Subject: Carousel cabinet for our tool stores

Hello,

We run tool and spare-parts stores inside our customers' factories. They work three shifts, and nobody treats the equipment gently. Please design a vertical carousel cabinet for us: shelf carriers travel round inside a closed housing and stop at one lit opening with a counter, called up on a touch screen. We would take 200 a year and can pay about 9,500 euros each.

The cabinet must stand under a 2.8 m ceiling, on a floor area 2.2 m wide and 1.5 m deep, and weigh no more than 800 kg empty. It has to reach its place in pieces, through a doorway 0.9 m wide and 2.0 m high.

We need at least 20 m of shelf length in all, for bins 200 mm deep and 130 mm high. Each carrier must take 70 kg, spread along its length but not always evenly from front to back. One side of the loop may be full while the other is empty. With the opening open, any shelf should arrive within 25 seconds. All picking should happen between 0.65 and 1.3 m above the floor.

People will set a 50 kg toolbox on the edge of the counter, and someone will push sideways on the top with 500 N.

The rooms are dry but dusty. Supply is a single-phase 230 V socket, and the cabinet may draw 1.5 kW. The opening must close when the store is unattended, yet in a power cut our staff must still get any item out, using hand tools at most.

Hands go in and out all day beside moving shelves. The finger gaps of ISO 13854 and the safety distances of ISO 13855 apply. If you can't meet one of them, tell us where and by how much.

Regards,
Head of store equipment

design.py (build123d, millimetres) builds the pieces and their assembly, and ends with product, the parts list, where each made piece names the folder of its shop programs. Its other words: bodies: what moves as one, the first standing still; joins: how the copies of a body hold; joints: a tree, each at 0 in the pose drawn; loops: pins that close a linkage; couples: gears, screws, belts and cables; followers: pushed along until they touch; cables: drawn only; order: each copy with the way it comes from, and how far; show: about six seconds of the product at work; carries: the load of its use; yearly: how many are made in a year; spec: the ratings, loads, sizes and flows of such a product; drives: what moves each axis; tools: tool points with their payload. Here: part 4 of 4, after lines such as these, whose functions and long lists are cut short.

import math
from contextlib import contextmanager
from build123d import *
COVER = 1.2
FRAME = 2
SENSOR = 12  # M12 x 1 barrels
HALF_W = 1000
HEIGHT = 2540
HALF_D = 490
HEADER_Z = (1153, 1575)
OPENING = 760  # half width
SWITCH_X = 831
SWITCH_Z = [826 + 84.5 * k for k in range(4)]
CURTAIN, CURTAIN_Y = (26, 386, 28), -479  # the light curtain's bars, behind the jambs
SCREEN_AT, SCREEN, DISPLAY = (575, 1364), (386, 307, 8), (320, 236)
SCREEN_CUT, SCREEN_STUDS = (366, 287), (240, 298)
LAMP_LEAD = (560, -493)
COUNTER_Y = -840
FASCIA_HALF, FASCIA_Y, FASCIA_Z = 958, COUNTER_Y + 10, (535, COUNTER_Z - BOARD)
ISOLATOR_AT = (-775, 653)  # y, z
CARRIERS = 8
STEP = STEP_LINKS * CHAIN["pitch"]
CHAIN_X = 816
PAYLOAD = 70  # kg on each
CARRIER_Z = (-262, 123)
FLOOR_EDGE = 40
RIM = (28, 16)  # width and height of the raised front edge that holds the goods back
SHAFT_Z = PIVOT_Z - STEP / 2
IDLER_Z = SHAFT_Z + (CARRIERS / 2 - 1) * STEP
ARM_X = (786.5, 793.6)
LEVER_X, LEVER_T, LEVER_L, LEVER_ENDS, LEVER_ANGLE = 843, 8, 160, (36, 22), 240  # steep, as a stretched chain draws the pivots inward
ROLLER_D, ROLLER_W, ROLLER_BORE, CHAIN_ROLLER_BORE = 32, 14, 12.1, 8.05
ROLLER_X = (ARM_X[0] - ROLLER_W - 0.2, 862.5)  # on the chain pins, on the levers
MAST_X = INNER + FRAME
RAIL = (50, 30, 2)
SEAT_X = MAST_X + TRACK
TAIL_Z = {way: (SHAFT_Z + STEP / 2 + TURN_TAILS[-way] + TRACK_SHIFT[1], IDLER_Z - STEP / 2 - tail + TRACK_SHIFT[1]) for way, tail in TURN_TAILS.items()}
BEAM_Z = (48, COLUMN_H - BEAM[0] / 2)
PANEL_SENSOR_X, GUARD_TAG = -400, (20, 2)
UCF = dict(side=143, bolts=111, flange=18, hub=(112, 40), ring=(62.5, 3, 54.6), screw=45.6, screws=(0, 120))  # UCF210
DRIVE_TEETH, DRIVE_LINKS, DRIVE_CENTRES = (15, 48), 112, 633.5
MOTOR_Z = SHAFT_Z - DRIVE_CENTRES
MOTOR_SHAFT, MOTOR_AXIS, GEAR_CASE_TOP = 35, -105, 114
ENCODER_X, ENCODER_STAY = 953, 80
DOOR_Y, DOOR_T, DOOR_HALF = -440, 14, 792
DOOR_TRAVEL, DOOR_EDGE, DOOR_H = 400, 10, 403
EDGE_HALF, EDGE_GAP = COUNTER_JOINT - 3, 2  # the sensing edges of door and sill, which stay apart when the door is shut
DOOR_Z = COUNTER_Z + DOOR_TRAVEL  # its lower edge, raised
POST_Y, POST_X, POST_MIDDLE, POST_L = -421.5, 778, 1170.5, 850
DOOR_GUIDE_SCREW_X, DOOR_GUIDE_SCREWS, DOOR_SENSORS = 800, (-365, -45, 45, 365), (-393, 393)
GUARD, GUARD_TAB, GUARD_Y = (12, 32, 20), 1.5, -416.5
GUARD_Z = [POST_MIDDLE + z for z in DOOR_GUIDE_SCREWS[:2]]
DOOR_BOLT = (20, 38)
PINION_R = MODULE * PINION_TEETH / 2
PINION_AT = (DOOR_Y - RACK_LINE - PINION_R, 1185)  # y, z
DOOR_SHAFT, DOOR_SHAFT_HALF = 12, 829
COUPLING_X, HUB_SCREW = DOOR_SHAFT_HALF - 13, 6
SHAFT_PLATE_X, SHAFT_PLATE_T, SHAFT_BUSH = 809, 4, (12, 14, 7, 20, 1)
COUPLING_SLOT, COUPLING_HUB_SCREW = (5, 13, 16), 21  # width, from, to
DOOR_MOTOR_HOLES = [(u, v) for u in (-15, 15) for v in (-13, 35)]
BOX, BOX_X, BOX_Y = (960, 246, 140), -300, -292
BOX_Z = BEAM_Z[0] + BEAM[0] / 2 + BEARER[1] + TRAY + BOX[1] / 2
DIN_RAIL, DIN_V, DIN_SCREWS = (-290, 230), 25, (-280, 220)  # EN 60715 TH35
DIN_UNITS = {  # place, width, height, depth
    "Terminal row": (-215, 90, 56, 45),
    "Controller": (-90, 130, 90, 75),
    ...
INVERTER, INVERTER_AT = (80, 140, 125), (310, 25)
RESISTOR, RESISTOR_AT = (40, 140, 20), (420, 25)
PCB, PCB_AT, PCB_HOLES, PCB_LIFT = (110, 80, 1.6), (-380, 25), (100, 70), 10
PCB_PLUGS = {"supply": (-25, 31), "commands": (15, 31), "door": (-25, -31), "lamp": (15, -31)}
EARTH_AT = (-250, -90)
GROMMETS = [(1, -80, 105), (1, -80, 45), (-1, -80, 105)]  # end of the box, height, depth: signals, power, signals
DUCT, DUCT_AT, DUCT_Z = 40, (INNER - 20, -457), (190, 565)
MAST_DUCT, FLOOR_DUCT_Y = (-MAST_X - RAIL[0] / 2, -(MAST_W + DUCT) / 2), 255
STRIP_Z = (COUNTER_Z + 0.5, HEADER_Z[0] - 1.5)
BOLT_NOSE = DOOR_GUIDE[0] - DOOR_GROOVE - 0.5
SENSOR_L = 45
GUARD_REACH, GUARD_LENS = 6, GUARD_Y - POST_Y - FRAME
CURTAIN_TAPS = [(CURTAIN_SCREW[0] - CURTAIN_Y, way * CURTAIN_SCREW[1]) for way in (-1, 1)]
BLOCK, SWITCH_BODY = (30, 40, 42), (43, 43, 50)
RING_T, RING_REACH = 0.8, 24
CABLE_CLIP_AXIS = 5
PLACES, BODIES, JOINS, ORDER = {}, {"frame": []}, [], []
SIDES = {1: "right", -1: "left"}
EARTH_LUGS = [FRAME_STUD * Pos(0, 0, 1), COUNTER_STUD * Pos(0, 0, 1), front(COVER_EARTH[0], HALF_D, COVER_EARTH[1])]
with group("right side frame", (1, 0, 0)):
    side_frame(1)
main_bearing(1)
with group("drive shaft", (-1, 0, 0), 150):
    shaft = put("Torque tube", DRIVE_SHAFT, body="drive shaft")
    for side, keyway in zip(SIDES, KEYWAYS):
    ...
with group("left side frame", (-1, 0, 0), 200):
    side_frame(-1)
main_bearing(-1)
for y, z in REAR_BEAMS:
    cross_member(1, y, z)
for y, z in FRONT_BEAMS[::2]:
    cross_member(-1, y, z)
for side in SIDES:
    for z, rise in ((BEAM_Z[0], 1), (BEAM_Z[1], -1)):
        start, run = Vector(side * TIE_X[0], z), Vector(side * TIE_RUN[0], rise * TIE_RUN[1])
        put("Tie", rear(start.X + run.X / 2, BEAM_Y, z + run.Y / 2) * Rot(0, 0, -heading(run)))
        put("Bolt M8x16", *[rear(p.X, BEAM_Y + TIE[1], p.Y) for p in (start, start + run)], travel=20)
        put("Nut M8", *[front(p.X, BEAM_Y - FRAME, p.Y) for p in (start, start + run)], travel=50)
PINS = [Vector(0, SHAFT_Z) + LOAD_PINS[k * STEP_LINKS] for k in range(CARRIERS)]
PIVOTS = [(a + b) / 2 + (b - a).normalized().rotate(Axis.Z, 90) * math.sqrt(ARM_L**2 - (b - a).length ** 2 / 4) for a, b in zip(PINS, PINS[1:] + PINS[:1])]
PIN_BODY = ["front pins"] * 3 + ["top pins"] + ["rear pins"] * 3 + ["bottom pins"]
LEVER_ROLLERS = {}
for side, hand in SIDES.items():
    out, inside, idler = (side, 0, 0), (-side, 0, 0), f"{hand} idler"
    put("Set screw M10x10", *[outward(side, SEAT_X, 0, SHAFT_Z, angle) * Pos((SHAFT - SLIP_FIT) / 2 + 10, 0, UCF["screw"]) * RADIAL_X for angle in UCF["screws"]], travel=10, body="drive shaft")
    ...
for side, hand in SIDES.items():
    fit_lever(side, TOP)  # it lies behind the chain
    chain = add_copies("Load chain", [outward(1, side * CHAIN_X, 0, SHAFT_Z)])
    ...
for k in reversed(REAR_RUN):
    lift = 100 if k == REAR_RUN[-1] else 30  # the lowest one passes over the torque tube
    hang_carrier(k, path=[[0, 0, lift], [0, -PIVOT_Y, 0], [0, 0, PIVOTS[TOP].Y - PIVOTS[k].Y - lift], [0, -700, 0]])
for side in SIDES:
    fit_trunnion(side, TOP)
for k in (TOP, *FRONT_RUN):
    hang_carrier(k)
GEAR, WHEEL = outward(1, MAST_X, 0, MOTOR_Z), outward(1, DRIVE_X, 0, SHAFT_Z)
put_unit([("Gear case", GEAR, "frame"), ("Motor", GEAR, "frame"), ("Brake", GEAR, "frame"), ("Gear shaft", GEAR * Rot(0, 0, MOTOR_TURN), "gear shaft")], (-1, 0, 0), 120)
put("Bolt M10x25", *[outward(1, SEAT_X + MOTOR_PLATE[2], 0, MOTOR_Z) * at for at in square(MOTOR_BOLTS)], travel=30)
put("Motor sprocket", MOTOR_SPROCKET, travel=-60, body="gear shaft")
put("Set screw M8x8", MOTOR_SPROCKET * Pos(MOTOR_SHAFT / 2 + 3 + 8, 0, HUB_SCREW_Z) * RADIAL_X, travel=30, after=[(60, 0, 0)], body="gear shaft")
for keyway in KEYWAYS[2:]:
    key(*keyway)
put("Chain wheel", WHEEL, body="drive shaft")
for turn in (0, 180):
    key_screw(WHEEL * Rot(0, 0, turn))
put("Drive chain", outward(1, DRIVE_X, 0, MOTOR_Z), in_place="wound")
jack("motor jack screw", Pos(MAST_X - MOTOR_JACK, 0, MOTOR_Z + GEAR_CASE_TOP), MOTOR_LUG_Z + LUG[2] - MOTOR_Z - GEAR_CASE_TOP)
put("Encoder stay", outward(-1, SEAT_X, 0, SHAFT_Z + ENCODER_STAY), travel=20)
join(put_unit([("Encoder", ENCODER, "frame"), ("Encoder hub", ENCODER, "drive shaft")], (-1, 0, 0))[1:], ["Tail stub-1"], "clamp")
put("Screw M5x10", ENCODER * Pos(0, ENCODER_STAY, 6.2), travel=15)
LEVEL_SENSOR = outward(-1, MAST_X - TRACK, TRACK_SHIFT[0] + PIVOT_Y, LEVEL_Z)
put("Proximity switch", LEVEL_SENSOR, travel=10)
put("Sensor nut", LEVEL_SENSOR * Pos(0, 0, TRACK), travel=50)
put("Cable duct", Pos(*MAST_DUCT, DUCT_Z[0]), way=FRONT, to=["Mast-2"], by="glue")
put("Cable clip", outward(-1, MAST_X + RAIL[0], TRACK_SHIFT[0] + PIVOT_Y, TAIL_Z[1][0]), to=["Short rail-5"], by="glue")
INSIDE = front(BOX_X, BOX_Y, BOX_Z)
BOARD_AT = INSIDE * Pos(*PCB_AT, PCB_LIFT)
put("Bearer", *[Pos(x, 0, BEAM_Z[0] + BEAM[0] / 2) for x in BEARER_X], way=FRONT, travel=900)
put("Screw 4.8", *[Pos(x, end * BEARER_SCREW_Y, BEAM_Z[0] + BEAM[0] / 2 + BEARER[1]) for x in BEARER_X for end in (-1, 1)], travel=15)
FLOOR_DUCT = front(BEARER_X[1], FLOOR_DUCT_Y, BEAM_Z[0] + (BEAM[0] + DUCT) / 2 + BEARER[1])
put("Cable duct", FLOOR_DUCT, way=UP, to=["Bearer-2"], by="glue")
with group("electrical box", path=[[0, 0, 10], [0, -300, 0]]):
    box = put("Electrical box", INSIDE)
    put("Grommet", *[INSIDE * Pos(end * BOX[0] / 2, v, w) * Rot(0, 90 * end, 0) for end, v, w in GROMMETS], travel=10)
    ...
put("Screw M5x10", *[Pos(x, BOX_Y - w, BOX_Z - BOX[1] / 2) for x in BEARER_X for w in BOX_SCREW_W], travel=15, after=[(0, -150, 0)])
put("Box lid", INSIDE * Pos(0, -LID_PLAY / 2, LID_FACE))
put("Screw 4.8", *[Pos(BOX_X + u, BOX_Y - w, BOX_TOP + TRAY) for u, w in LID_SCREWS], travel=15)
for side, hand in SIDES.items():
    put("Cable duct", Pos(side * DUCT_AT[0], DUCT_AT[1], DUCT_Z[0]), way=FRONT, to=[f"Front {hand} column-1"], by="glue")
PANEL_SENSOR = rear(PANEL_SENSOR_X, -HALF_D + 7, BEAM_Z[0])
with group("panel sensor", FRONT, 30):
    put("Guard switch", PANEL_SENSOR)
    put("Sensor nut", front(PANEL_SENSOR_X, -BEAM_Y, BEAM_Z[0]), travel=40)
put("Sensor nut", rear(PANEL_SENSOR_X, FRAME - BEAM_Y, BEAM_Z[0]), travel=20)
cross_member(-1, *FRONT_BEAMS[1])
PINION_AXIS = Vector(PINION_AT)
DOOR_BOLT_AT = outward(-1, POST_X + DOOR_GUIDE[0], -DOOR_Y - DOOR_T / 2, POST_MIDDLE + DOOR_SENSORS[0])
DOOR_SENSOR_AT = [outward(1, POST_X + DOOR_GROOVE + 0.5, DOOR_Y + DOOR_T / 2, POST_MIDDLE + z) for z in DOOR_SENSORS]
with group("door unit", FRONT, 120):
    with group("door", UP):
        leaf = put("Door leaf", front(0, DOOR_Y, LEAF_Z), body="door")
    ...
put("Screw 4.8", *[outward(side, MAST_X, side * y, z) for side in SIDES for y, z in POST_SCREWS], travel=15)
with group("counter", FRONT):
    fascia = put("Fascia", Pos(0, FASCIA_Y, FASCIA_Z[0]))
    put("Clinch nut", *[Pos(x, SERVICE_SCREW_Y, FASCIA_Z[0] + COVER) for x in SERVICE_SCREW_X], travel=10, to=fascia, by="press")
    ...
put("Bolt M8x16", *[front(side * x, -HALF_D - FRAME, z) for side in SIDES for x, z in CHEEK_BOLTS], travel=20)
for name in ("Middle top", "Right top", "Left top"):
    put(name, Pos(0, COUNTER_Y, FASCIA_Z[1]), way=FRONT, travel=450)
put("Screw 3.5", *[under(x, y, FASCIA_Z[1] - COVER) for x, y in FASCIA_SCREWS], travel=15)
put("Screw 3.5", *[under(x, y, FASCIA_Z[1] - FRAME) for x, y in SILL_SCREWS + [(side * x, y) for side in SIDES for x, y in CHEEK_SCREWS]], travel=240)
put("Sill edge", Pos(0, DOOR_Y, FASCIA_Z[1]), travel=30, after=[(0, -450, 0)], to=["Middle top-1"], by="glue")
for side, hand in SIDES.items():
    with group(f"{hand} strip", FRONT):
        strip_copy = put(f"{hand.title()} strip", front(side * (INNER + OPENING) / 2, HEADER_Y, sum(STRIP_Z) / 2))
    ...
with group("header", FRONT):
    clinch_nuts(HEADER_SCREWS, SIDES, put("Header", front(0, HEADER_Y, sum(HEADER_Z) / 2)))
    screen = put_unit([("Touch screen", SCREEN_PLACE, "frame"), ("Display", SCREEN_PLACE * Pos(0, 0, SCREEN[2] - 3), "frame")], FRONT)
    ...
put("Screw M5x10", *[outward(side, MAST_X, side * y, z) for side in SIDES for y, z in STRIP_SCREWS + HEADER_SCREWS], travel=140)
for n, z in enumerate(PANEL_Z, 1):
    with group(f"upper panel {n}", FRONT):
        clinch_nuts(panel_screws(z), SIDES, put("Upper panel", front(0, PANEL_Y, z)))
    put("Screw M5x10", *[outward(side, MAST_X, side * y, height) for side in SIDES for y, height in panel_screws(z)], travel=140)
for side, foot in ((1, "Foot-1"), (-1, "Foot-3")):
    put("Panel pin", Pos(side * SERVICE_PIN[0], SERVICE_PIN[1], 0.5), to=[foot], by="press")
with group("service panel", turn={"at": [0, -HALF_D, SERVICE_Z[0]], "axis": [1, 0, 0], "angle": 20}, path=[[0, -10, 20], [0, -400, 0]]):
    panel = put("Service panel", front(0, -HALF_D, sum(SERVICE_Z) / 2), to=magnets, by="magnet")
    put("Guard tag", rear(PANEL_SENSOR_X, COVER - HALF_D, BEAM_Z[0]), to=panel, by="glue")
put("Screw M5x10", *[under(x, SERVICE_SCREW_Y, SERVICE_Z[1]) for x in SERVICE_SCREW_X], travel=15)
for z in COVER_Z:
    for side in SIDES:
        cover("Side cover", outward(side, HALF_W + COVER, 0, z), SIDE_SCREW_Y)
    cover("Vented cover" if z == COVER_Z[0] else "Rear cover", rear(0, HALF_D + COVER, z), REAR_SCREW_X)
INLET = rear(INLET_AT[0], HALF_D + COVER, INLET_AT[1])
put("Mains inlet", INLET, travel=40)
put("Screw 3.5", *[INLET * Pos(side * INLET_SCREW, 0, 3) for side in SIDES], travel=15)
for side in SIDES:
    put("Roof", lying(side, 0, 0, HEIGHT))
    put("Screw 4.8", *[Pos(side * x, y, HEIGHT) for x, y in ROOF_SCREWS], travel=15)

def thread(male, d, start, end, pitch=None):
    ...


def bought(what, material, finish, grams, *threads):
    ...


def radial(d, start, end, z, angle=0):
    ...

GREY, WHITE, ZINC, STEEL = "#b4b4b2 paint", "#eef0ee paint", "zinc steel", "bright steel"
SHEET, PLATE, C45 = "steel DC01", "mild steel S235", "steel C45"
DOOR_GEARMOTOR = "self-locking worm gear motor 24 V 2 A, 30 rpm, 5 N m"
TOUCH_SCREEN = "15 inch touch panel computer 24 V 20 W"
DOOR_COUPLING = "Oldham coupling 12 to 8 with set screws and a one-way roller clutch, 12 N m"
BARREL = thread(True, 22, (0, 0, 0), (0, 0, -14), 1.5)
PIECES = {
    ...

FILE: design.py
    "Encoder stay": bought("steel standoff M5 x 70 with stud", "steel", ZINC, 30, thread(True, 5, (0, 0, 0), (0, 0, -10)), thread(False, 5, (0, 0, 70), (0, 0, 58))),
    "Board post": bought("brass standoff M3 x 10 with stud", "brass", "brass", 2, thread(True, 3, (0, 0, 0), (0, 0, -6)), thread(False, 3, (0, 0, PCB_LIFT), (0, 0, 3))),
    "Proximity switch": bought("inductive proximity switch M12 x 1, flush, 24 V PNP, range 6 mm", "brass", "nickel", 25, thread(True, SENSOR, (0, 0, 0), (0, 0, SENSOR_L), 1)),
    "Light guard": bought("through-beam photocell with fixing tab, 24 V, 4 mm beam, sender or receiver", "ABS", "black plastic", 15),
    "Light curtain": bought("safety light curtain type 4, 14 mm resolution, 380 high, 24 V, sender or receiver", "aluminium", "#e8c81e paint", 330,
                            *[thread(False, 4, (u, v, 0), (u, v, 11)) for u, v in CURTAIN_TAPS]),
    "Guard switch": bought("coded two-channel guard switch M12 x 1, 24 V, 8 mm", "brass", "nickel", 25, thread(True, SENSOR, (0, 0, 0), (0, 0, SENSOR_L), 1)),
    "Guard tag": bought("self-adhesive coded tag 20 x 2, for metal", "ABS", "yellow plastic", 0.8),
    "Door bolt": bought("solenoid bolt M12 x 1, 24 V 0.2 A, pin 6 x 12 stroke, locks when powered", "steel", ZINC, 85, thread(True, SENSOR, (0, 0, 0), (0, 0, -BOLT_NOSE), 1)),
    "Panel magnet": bought("ferrite pot magnet 20 x 6 with M4 stud, 30 N", "steel", ZINC, 12, thread(True, 4, (0, 0, 0), (0, 0, -8))),
    "Sensor nut": bought("thin nut M12 x 1, 17 across flats", "brass", "nickel", 4, thread(False, SENSOR, (0, 0, 0), (0, 0, 4), 1)),
    "Pinion": bought("spur gear module 2, 17 teeth, bore 12 with set screw", C45, "blackened steel", 160, radial(5, DOOR_SHAFT / 2, 13, -HUB_SCREW, 90)),
    "Coupling": bought(DOOR_COUPLING, "steel", STEEL, 72, radial(5, DOOR_SHAFT / 2, 15, HUB_SCREW, 90)),
    "Coupling hub": bought(DOOR_COUPLING, "steel", STEEL, 36, radial(5, 4, 13, COUPLING_HUB_SCREW, 90)),
    "Door motor": bought(DOOR_GEARMOTOR, "zinc", "zinc steel", 380, *[thread(False, 4, (u, v, 0), (u, v, 8)) for u, v in DOOR_MOTOR_HOLES]),
    "Door motor shaft": bought(DOOR_GEARMOTOR, "steel", STEEL, 15),
    "Door edge": bought("self-adhesive rubber sensing edge 11 x 10, 8k2, with coiled lead", "rubber EPDM", "grey rubber", 180),
    "Sill edge": bought("self-adhesive rubber sensing edge 13 x 14, 8k2", "rubber EPDM", "black rubber", 260),
    "Mounting rail": bought("DIN rail TH35 x 7.5, 520 long", "steel", ZINC, 170),
    "Terminal row": bought("DIN rail terminal blocks, 14 ways, 4 mm2, with earth terminals and 2 A fuse terminals", "PA6", "grey plastic", 160),
    "Controller": bought("programmable controller 24 V, 24 inputs, 16 outputs, Ethernet, RS-485", "PC-ABS", "dark grey plastic", 450),
    "Safety relay": bought("configurable safety relay 24 V, 8 two-channel inputs, monitored reset, 2 output circuits 6 A", "PA6", "yellow plastic", 330),
    "Power supply": bought("DIN rail power supply 230 V to 24 V 10 A, 240 W", "aluminium", "aluminium", 1000),
    "Contactor": bought("contactor 4-pole 18 A, coil 24 V", "PA6", "dark grey plastic", 480),
    "Breaker": bought("two-pole circuit breaker C16, 230 V", "PA6", "white plastic", 230),
    "Inverter": bought("frequency inverter 1.5 kW, 230 V single-phase in, 7 A out, with safe torque off, brake chopper and brake relay", "PC-ABS", "dark grey plastic", 1200),
    "Braking resistor": bought("braking resistor 100 ohm 200 W", "aluminium", "aluminium", 300),
    "Grommet": bought("rubber grommet for a 40 mm hole", "rubber", "black rubber", 6),
    "Cable duct": bought("self-adhesive cable duct 40 x 40", "PVC", "grey plastic", 130),
    "Cable clip": bought("self-adhesive cable clip for 4 mm", "PA6", "white plastic", 1),
    "Crank clip": bought("snap-in pipe clip 12 mm", "PA6", "black plastic", 3),
    "Mains inlet": bought("IEC appliance inlet C20, 16 A 250 V, screwed", "PA6", "black plastic", 20),
    "Isolator": bought("main switch 22 mm, two-pole 20 A 230 V, operator", "PA6", "#e8c81e plastic", 40, BARREL),
    "Stop button": bought("emergency stop button 22 mm, 40 mm head, twist release, operator", "PA6", "#e03a1e plastic", 35, BARREL),
    "Selector": bought("panel selector switch 22 mm, operator", "PA6", "black plastic", 25, BARREL),
    "Reset button": bought("push button 22 mm, operator", "PA6", "#3a1c1c plastic", 20, BARREL),
    "Amber lamp": bought("pilot lamp 22 mm, LED 24 V, lens", "PC", "#f09018 plastic", 15, BARREL),
    "Isolator body": bought("main switch 22 mm, two-pole 20 A 230 V, switch body", "PA6", "dark grey plastic", 90, thread(False, 22, (0, 0, 0), (0, 0, -8), 1.5)),
    "Contact block": bought("22 mm collar with two screw-terminal blocks for 24 V control circuits", "PA6", "dark grey plastic", 35, thread(False, 22, (0, 0, 0), (0, 0, -8), 1.5)),
    "Legend plate": bought("self-adhesive legend plate 90 x 32", "ABS", "white plastic", 2.4),
    "Touch screen": bought(TOUCH_SCREEN, "PC-ABS", "black plastic", 2700,
                           *[thread(True, 4, (a * SCREEN_STUDS[0] / 2, b * SCREEN_STUDS[1] / 2, 0), (a * SCREEN_STUDS[0] / 2, b * SCREEN_STUDS[1] / 2, -8)) for a in (-1, 1) for b in (-1, 1)]),
    "Display": bought(TOUCH_SCREEN, "glass", "#56688c plastic", 380),
    "Lamp": bought("LED light bar 24 V 18 W, 1200 long", "PC", "white plastic", 250),
}

ACROSS = [-1, 0, 0]  # turning about it lifts the front carriers
STEP_RATIO = STEP / 180  # mm of chain for a degree of the shaft
INDEX = 180 * DRIVE_TEETH[1] / DRIVE_TEETH[0]  # degrees of the gear shaft from one carrier to the next
RACK_RATIO = math.radians(PINION_R)


def at(x, point):
    return [x, point.X, point.Y]


def hinge(name, on, x, point, axis=ACROSS, **more):
    return {"name": name, "type": "hinge", "on": on, "moves": name, "at": at(x, point), "axis": axis, **more}


def slide(name, x, point, low, high):
    return {"name": name, "type": "slide", "on": "frame", "moves": name, "at": at(x, point), "axis": [0, 0, 1], "range": [low, high]}


LOWER, UPPER = Vector(0, SHAFT_Z), Vector(0, IDLER_Z)
JOINTS = [
    hinge("gear shaft", "frame", MAST_X, Vector(0, MOTOR_Z)),
    hinge("drive shaft", "frame", SEAT_X + UCF["flange"], LOWER),
    *[hinge(f"{hand} idler", "frame", side * CHAIN_X, UPPER) for side, hand in SIDES.items()],
    hinge("pinion shaft", "frame", -SHAFT_PLATE_X, PINION_AXIS, [1, 0, 0], range=[-DOOR_TRAVEL / RACK_RATIO, 0]),
    slide("door", POST_X, Vector(DOOR_Y, DOOR_Z + DOOR_H / 2), -DOOR_TRAVEL, 0),
]
COUPLES = [
    {"follows": "drive shaft", "drive": "gear shaft", "ratio": 180 / INDEX, "between": ["Chain wheel-1", "Motor sprocket-1"], "belt": "Drive chain-1"},
    *[{"follows": f"{hand} idler", "drive": "drive shaft", "ratio": 1, "between": [f"Idler sprocket-{n}", f"Drive sprocket-{n}"], "belt": f"Load chain-{n}"} for n, hand in enumerate(SIDES.values(), 1)],
    {"follows": "door", "drive": "pinion shaft", "ratio": RACK_RATIO, "between": ["Rack-2", "Pinion-2"]},
]

JOINTS += [
    slide("front pins", CHAIN_X, PINS[1], 0, STEP),
    slide("rear pins", CHAIN_X, PINS[5], -STEP, 0),
    hinge("top pins", "frame", CHAIN_X, UPPER),
    hinge("bottom pins", "frame", CHAIN_X, LOWER),
]
for n in (1, 2):
    for k, body in enumerate(PIN_BODY):
        ratio = {"front pins": STEP_RATIO, "rear pins": -STEP_RATIO}.get(body, 1)
        COUPLES.append({"follows": body, "drive": "drive shaft", "ratio": ratio, "between": [f"Chain pin-{CARRIERS * (n - 1) + k + 1}", f"Drive sprocket-{n}"], "belt": f"Load chain-{n}"})
TURNING = {2: (1, "Inner guide-2", 1), 3: (-1, "Inner guide-4", -1), 6: (1, "Outer guide-1", 1), 7: (-1, "Outer guide-3", -1)}  # side of the lever that bears, its guide, way
LOOPS, FOLLOWERS = [], []
for k, pivot in enumerate(PIVOTS):
    ahead, carrier = (k + 1) % CARRIERS, f"carrier {k + 1}"
    arms = [f"trailing arms {k + 1}", f"leading arms {k + 1}"]
    JOINTS += [hinge(arm, PIN_BODY[pin], x, PINS[pin]) for arm, pin, x in zip(arms, (k, ahead), ARM_X)]
    hung, closing = arms[:: -1 if k in (3, 7) else 1]
    JOINTS.append(hinge(carrier, hung, ARM_X[1], pivot, [1, 0, 0], **({"range": [-70, 70]} if k in TURNING else {})))
    LOOPS.append({"between": [closing, carrier], "at": at(ARM_X[1], pivot), "axis": ACROSS})
    if k in TURNING:
        side, guide, way = TURNING[k]
        FOLLOWERS.append({"joint": carrier, "between": [LEVER_ROLLERS[side, k], guide], "toward": way})
    else:
        roller = pivot + Vector(LEVER_L, 0).rotate(Axis.Z, LEVER_ANGLE)
        LOOPS.append({"between": ["frame", carrier], "type": "slot", "at": at(ROLLER_X[1] + ROLLER_W / 2, roller), "axis": ACROSS, "along": [0, 0, 1]})


def cable(d, start, *legs, finish="grey rubber"):
    """A cable on the frame. Each leg names the coordinates that change; the corners are rounded."""
    points = [Vector(start)]
    for leg in legs:
        points.append(Vector(*{**dict(zip("xyz", points[-1])), **leg}.values()))
    ways = [(b - a).normalized() for a, b in zip(points, points[1:])]
    through = [(points[0], ways[0])]
    for corner, before, after in zip(points[1:], ways, ways[1:]):
        cut = 3.5 * d * math.tan(math.radians(before.get_angle(after)) / 2)
        through += [(corner - before * cut, before), (corner + after * cut, after)]
    through.append((points[-1], ways[-1]))
    return {"d": d, "finish": finish, "through": [["frame", [round(c, 1) for c in point], [round(c, 3) for c in way]] for point, way in through]}


def terminal(name, edge, shift=0, depth=20):
    """A point on the top (1) or bottom (-1) of a unit in the electrical box."""
    u, height = {"Inverter": (INVERTER_AT[0], INVERTER[1]), "Braking resistor": (RESISTOR_AT[0], RESISTOR[1])}.get(name) or DIN_UNITS[name][::2]
    return (INSIDE * Pos(u + shift, DIN_V + edge * height / 2, depth)).position


def plug(name):
    return (BOARD_AT * Pos(*PCB_PLUGS[name], PCB[2])).position


def link(start, end, z, finish="black rubber"):
    """A lead between two terminals in the box."""
    return cable(5, start, dict(z=z), dict(x=end.X, y=end.Y), dict(z=end.Z), finish=finish)


def board_link(start, end, z):
    return cable(5, start, dict(z=z), dict(x=end.X, y=end.Y - 45), dict(z=end.Z), dict(y=end.Y), finish="blue rubber")


def leaving(d, start, grommet, lane, *legs, finish="grey rubber"):
    """A cable from a terminal out through a grommet; its lane is its place in the bundle (up, forward)."""
    end, v, w = GROMMETS[grommet]
    y, z = BOX_Y - w - lane[1], BOX_Z + v + lane[0]
    on_board = start.Y == plug("door").Y
    return cable(d, start, *([dict(y=y), dict(z=z)] if on_board else [dict(z=z), dict(x=start.X + end * 80, y=y)]), *legs, finish=finish)


def rising(d, start, side, lane, *legs, finish="grey rubber", behind=None):
    """A thin cable up the duct on a front column, and on in front of the sill's cross member, or `behind` it at that y."""
    x, y = side * (DUCT_AT[0] - lane[0]), DUCT_AT[1] + 6 - lane[1]
    across = [dict(x=WALL_X + 50), dict(x=WALL_X + 150, y=y, z=120 + lane[0]), dict(x=x)] if side > 0 else [dict(x=x), dict(y=y)]
    return leaving(d, start, 1 - side, lane, *across, dict(z=DUCT_Z[1] + 25), dict(y=behind or y - 29, z=DUCT_Z[1] + 80), *legs, finish=finish)


def to_guard(start, side, lane, z):
    return rising(4, start, side, lane, dict(z=z), dict(x=side * (DOOR_GUIDE_SCREW_X - GUARD_REACH)), behind=GUARD_Y + 11)


def to_door_edge(start, lane):
    """Tied at half the door's travel; from there its coiled part follows the door, behind the left strip."""
    y, z = DOOR_Y - 12, DOOR_Z + DOOR_EDGE / 2
    lead = rising(4, start, -1, lane, dict(z=z - DOOR_TRAVEL / 2 - 90), dict(y=y, z=z - DOOR_TRAVEL / 2 - 40), dict(z=z - DOOR_TRAVEL / 2), dict(x=-DUCT_AT[0] + 20))
    lead["through"] += [["door", [-POST_X - 12, y, z], [1, 0, 0]], ["door", [6 - POST_X, DOOR_Y - 3, z], [0.6, 0.8, 0]], ["door", [-EDGE_HALF, DOOR_Y + DOOR_T / 2, z], [1, 0, 0]]]
    return lead


def to_control(start, side, lane, z):
    return rising(4, start, side, lane, dict(z=z), dict(x=side * (SWITCH_X + BLOCK[0] / 2)))


def to_isolator(x, y):
    return [dict(x=x), dict(z=DUCT_Z[1] + 35), dict(y=y), dict(z=ISOLATOR_AT[1] + 13), dict(x=FASCIA_HALF - FRAME - SWITCH_BODY[2])]


WALL_X, OVER, BENEATH = BOX_X + BOX[0] / 2, BOX_Z + 115, BOX_Z - 65
POWER_Y, INLET_BACK = DUCT_AT[1] - 12.5, INLET.position - (0, 26, 0)
TERMINAL_BOX, EARTH = GEAR * Pos(-170, 0, MOTOR_AXIS - 130), INSIDE * Pos(EARTH_AT[0] + 4.5, EARTH_AT[1], 6)

FLOOR_X, FLOOR_Z = FLOOR_DUCT.position.X, FLOOR_DUCT.position.Z
FRAME_RING, COUNTER_RING, COVER_RING = ((lug * Pos(0, RING_REACH, 2.8)).position for lug in EARTH_LUGS)


def up_the_mast(shift):
    """Out into the left side frame, and up the duct on its mast."""
    return [dict(x=-820 + shift), dict(y=-335 + shift), dict(x=MAST_DUCT[0] - shift), dict(y=MAST_DUCT[1]), dict(z=DUCT_Z[1] + 40)]


# Rails:    230 V 16 A from the inlet through the main switch and the C16 breaker; it feeds the power supply and the inverter.
#           24 V 10 A from the power supply to the terminal row, and on through its fuses to controller, safety relay, screen and sensors;
#           the relay board has its own two fuses (4.5 A in all, 6.5 A while the door starts).
# Motor:    3 x 230 V, 4.7 A, 7 A at peak, from the inverter through the contactor by a screened 4 x 1.5 mm2 cable; the braking resistor hangs on the chopper.
# Brake:    230 V 0.2 A from the inverter's brake relay through the contactor's fourth pole, 2 x 0.75 mm2; its springs close it when either drops.
# Door:     24 V from the two reversing relays on the relay board, 2 x 1 mm2: 0.9 A to lift. A stall, 4 A, opens the board's resettable fuse, and the
#           controller ends every run after 10 s. Through its one-way clutch the door shuts by its weight alone, 110 N. Its bolt, 0.2 A, locks it only
#           while powered. The third relay switches the lamp, 0.75 A, from a feed that the safety relay leaves on.
# Inputs:   encoder (RS-485), level sensor, two door sensors and three selectors go to the controller, each by its own cable; it drives the amber lamp,
#           the door's bolt and the relay board, talks to inverter and screen, and starts the carriers only with the door fully open or shut.
# Safety:   stop button, light curtain, door edge, sill edge, both photocell pairs and the guard switch each have
#           an input of the safety relay. Any of them drops its first circuit: contactor, brake and safe torque off, until the reset button, wired to
#           the relay, is pressed and let go. Its second circuit, the door's 24 V, drops only with the stop button or the guard switch. Its status lead
#           makes the controller cancel the run, and reopen a shutting door when the curtain or an edge trips.
# Earth:    2.5 mm2 from the inlet to the M6 bolt in the box and to the M8 bolt in the vented cover; from the rail's earth terminals to the studs
#           on the frame and the counter; the motor by its cable. The other panels carry no mains part. There is no fan but the motor's own.
CABLES = [
    cable(8, INLET_BACK, dict(y=432), dict(x=FLOOR_X + 8, z=FLOOR_Z), dict(y=-200), dict(x=INLET_BACK.X, z=100), dict(y=POWER_Y),
          *to_isolator(DUCT_AT[0] + 6, ISOLATOR_AT[0] + 9), finish="black rubber"),
    leaving(8, terminal("Breaker", -1, depth=40), 1, (6, 6), dict(x=WALL_X + 60), dict(x=WALL_X + 200, y=-400, z=170), dict(x=WALL_X + 300, y=POWER_Y, z=145),
            *to_isolator(DUCT_AT[0] - 6, ISOLATOR_AT[0] - 9), finish="black rubber"),
    leaving(9, terminal("Contactor", -1, depth=40), 1, (-6, -5), dict(x=450), dict(y=TERMINAL_BOX.position.Y, z=MOTOR_Z), dict(x=TERMINAL_BOX.position.X), finish="orange rubber"),
    leaving(6, terminal("Contactor", -1, 14, 52), 1, (-6, 7), dict(x=400), dict(x=500, z=MOTOR_Z), dict(x=MAST_X + MOTOR_AXIS - 86), finish="black rubber"),
    cable(4, EARTH.position, dict(y=BOX_Y - 38), dict(x=0, z=BOX_Z - 74), dict(x=300), dict(y=-230), dict(x=FLOOR_X - 8, z=FLOOR_Z), dict(y=444),
          dict(x=INLET_BACK.X - 10, z=INLET_BACK.Z), dict(y=INLET_BACK.Y), finish="green rubber"),
    cable(4, INLET_BACK + (10, 0, 0), dict(y=440), dict(z=COVER_RING.Z + 36), dict(x=COVER_RING.X, y=COVER_RING.Y), dict(z=COVER_RING.Z), finish="green rubber"),
    leaving(4, terminal("Terminal row", -1, 30, 28), 0, (0, -12), dict(x=WALL_X + 50), dict(x=WALL_X + 150, y=-440, z=100), dict(x=FRAME_RING.X), dict(y=FRAME_RING.Y),
            dict(z=FRAME_RING.Z), finish="green rubber"),
    rising(4, terminal("Terminal row", -1, 20, 28), 1, (3, -6), dict(z=690), dict(y=COUNTER_RING.Y), dict(x=COUNTER_RING.X), dict(z=COUNTER_RING.Z), finish="green rubber"),
    link(terminal("Breaker", 1, depth=40), terminal("Inverter", 1, -25, 40), OVER),
    link(terminal("Inverter", 1, -10, 30), terminal("Contactor", 1, depth=30), OVER - 2),
    link(terminal("Breaker", 1), terminal("Power supply", 1, 8), OVER),
    link(terminal("Safety relay", -1, depth=22), terminal("Inverter", -1, -25, 22), BENEATH, "blue rubber"),
    link(terminal("Inverter", -1, 30, 12), terminal("Braking resistor", -1, depth=12), BENEATH),
    link(terminal("Power supply", 1, -8, 12), terminal("Terminal row", 1, 0, 12), OVER, "blue rubber"),
    link(terminal("Terminal row", 1, 35, 28), terminal("Controller", 1, -50, 28), OVER - 22, "blue rubber"),
    link(terminal("Terminal row", 1, 20), terminal("Safety relay", 1), OVER - 8, "blue rubber"),
    link(terminal("Safety relay", -1, depth=12), terminal("Contactor", -1, -12, 12), BENEATH + 10, "blue rubber"),
    link(terminal("Controller", 1, 40, 52), terminal("Inverter", 1, depth=52), OVER, "grey rubber"),
    link(terminal("Controller", 1, 10, 62), terminal("Safety relay", 1, -12, 62), OVER - 8, "blue rubber"),
    board_link(terminal("Safety relay", 1, depth=70), plug("supply") - (5, 0, 0), OVER),
    board_link(terminal("Terminal row", 1, -30, 28), plug("supply") + (5, 0, 0), OVER - 16),
    board_link(terminal("Controller", 1, -30, 40), plug("commands"), OVER - 8),
    to_control(terminal("Safety relay", -1, 6, 75), 1, (-9, 6), SWITCH_Z[0]),
    *[to_control(terminal("Controller", -1, 20 + 8 * k, 45), 1, lane, z) for k, (lane, z) in enumerate(zip([(-9, 0), (-3, 6), (-3, 0)], SWITCH_Z[1:]))],
    to_control(terminal("Controller", -1, -58, 45), -1, (-9, 6), SWITCH_Z[1]),
    to_control(terminal("Safety relay", -1, -6, 75), -1, (-9, 0), SWITCH_Z[2]),
    *[rising(4, terminal("Safety relay", -1, 16 * side, 65), side, (9, 6), dict(z=STRIP_Z[0] + 25), dict(x=side * (OPENING + COVER + CURTAIN[2]))) for side in SIDES],
    *[to_guard(terminal("Safety relay", -1, 6 * side, 45 + 10 * k), side, lane, z) for side, lanes in ((1, [(9, -6), (3, 6)]), (-1, [(9, 0), (3, 0)]))
      for k, (lane, z) in enumerate(zip(lanes, GUARD_Z))],
    to_door_edge(terminal("Safety relay", -1, -16, 55), (3, 6)),
    rising(4, terminal("Safety relay", -1, -16, 45), -1, (-3, -6), dict(z=FASCIA_Z[1] - 20), dict(x=10 - EDGE_HALF), dict(z=FASCIA_Z[1]), behind=DOOR_Y + DOOR_T / 2),
    rising(4, terminal("Controller", -1, -50, 45), -1, (-3, 6), dict(z=DOOR_BOLT_AT.position.Z), dict(y=DOOR_BOLT_AT.position.Y), dict(x=DOOR_BOLT_AT.position.X - DOOR_BOLT[1])),
    *[rising(4, terminal("Controller", -1, 50 + 8 * k, 45), 1, (-9 + 6 * k, -6), dict(z=at.position.Z), dict(y=at.position.Y), dict(x=at.position.X + SENSOR_L))
      for k, at in enumerate(DOOR_SENSOR_AT)],
    rising(5, terminal("Controller", -1, 5, 45), 1, (3, 0), dict(z=SCREEN_AT[1] - 60), dict(x=SCREEN_AT[0] + (SCREEN_CUT[0] - 1) / 2)),
    rising(4, plug("lamp"), 1, (9, 0), dict(z=1180), dict(x=830, y=-498), dict(x=700), dict(x=LAMP_LEAD[0], y=LAMP_LEAD[1]), dict(z=HEADER_Z[0])),
    rising(5, plug("door"), -1, (-3, 0), dict(z=PINION_AT[1] - 18)),
    leaving(5, terminal("Controller", -1, -35, 45), 2, (3, -6), *up_the_mast(-5), dict(x=-ENCODER_X - 16), dict(y=0), dict(z=SHAFT_Z - 29)),
    leaving(4, terminal("Controller", -1, -25, 45), 2, (9, -6), *up_the_mast(5), dict(x=-MAST_X - RAIL[0] - CABLE_CLIP_AXIS, y=LEVEL_SENSOR.position.Y, z=TAIL_Z[1][0] - 80),
            dict(z=TAIL_Z[1][0] + 80), dict(x=-958, z=TAIL_Z[1][0] + 200), dict(z=LEVEL_SENSOR.position.Z), dict(x=LEVEL_SENSOR.position.X - SENSOR_L)),
    leaving(4, terminal("Safety relay", -1, depth=30), 2, (-9, -6), dict(x=-815), dict(z=BEAM_Z[0]), dict(x=PANEL_SENSOR_X), dict(y=PANEL_SENSOR.position.Y + SENSOR_L)),
]

TRAYS = [next(copy for copy in BODIES[f"carrier {k + 1}"] if copy.startswith("Carrier body")) for k in range(CARRIERS)]

product = {
    "name": "Vertical carousel storage cabinet",
    "yearly": 200,
    "pieces": PIECES,
    "bodies": BODIES,
    "joins": JOINS,
    "joints": JOINTS,
    "couples": COUPLES,
    "loops": LOOPS,
    "followers": FOLLOWERS,
    "drives": [
        # The inverter trips at 180 N m, a quarter over the worst imbalance: a jam then bends the chain pins with 310 MPa, and the keys bear 100.
        {"joint": "gear shaft", "by": ["Gear case-1", "Gear shaft-1"], "rated": 400, "peak": 520, "speed": 112, "brake": True},
        {"joint": "pinion shaft", "by": ["Door motor-1", "Door motor shaft-1"], "rated": 5, "peak": 10, "speed": 180},
    ],
    "tools": [{"on": tray, "at": [0, pivot.X, pivot.Y + CARRIER_Z[0] + FLOOR_EDGE - RIM[1]], "payload_kg": PAYLOAD} for tray, pivot in zip(TRAYS, PIVOTS)],
    "carries": [{"on": TRAYS[:1], "newtons": 10 * PAYLOAD}, {"on": ["Middle top-1"], "newtons": 500}],
    "cables": CABLES,
    "order": ORDER,
    "show": [
        {"light": True, "seconds": 0.5},
        {"move": {"gear shaft": INDEX}, "seconds": 4},
        {"move": {"pinion shaft": -DOOR_TRAVEL / RACK_RATIO}, "seconds": 2},
    ],
    "spec": {
        "grams": 705000,
        "size": [2 * HALF_W, HALF_D - COUNTER_Y, HEIGHT],
        "volts": 230,
        "watts": 1500,
        "loads": [{"joint": "gear shaft", "newton_metres": 145}],  # four full carriers rising against four empty ones, with friction
    },
}
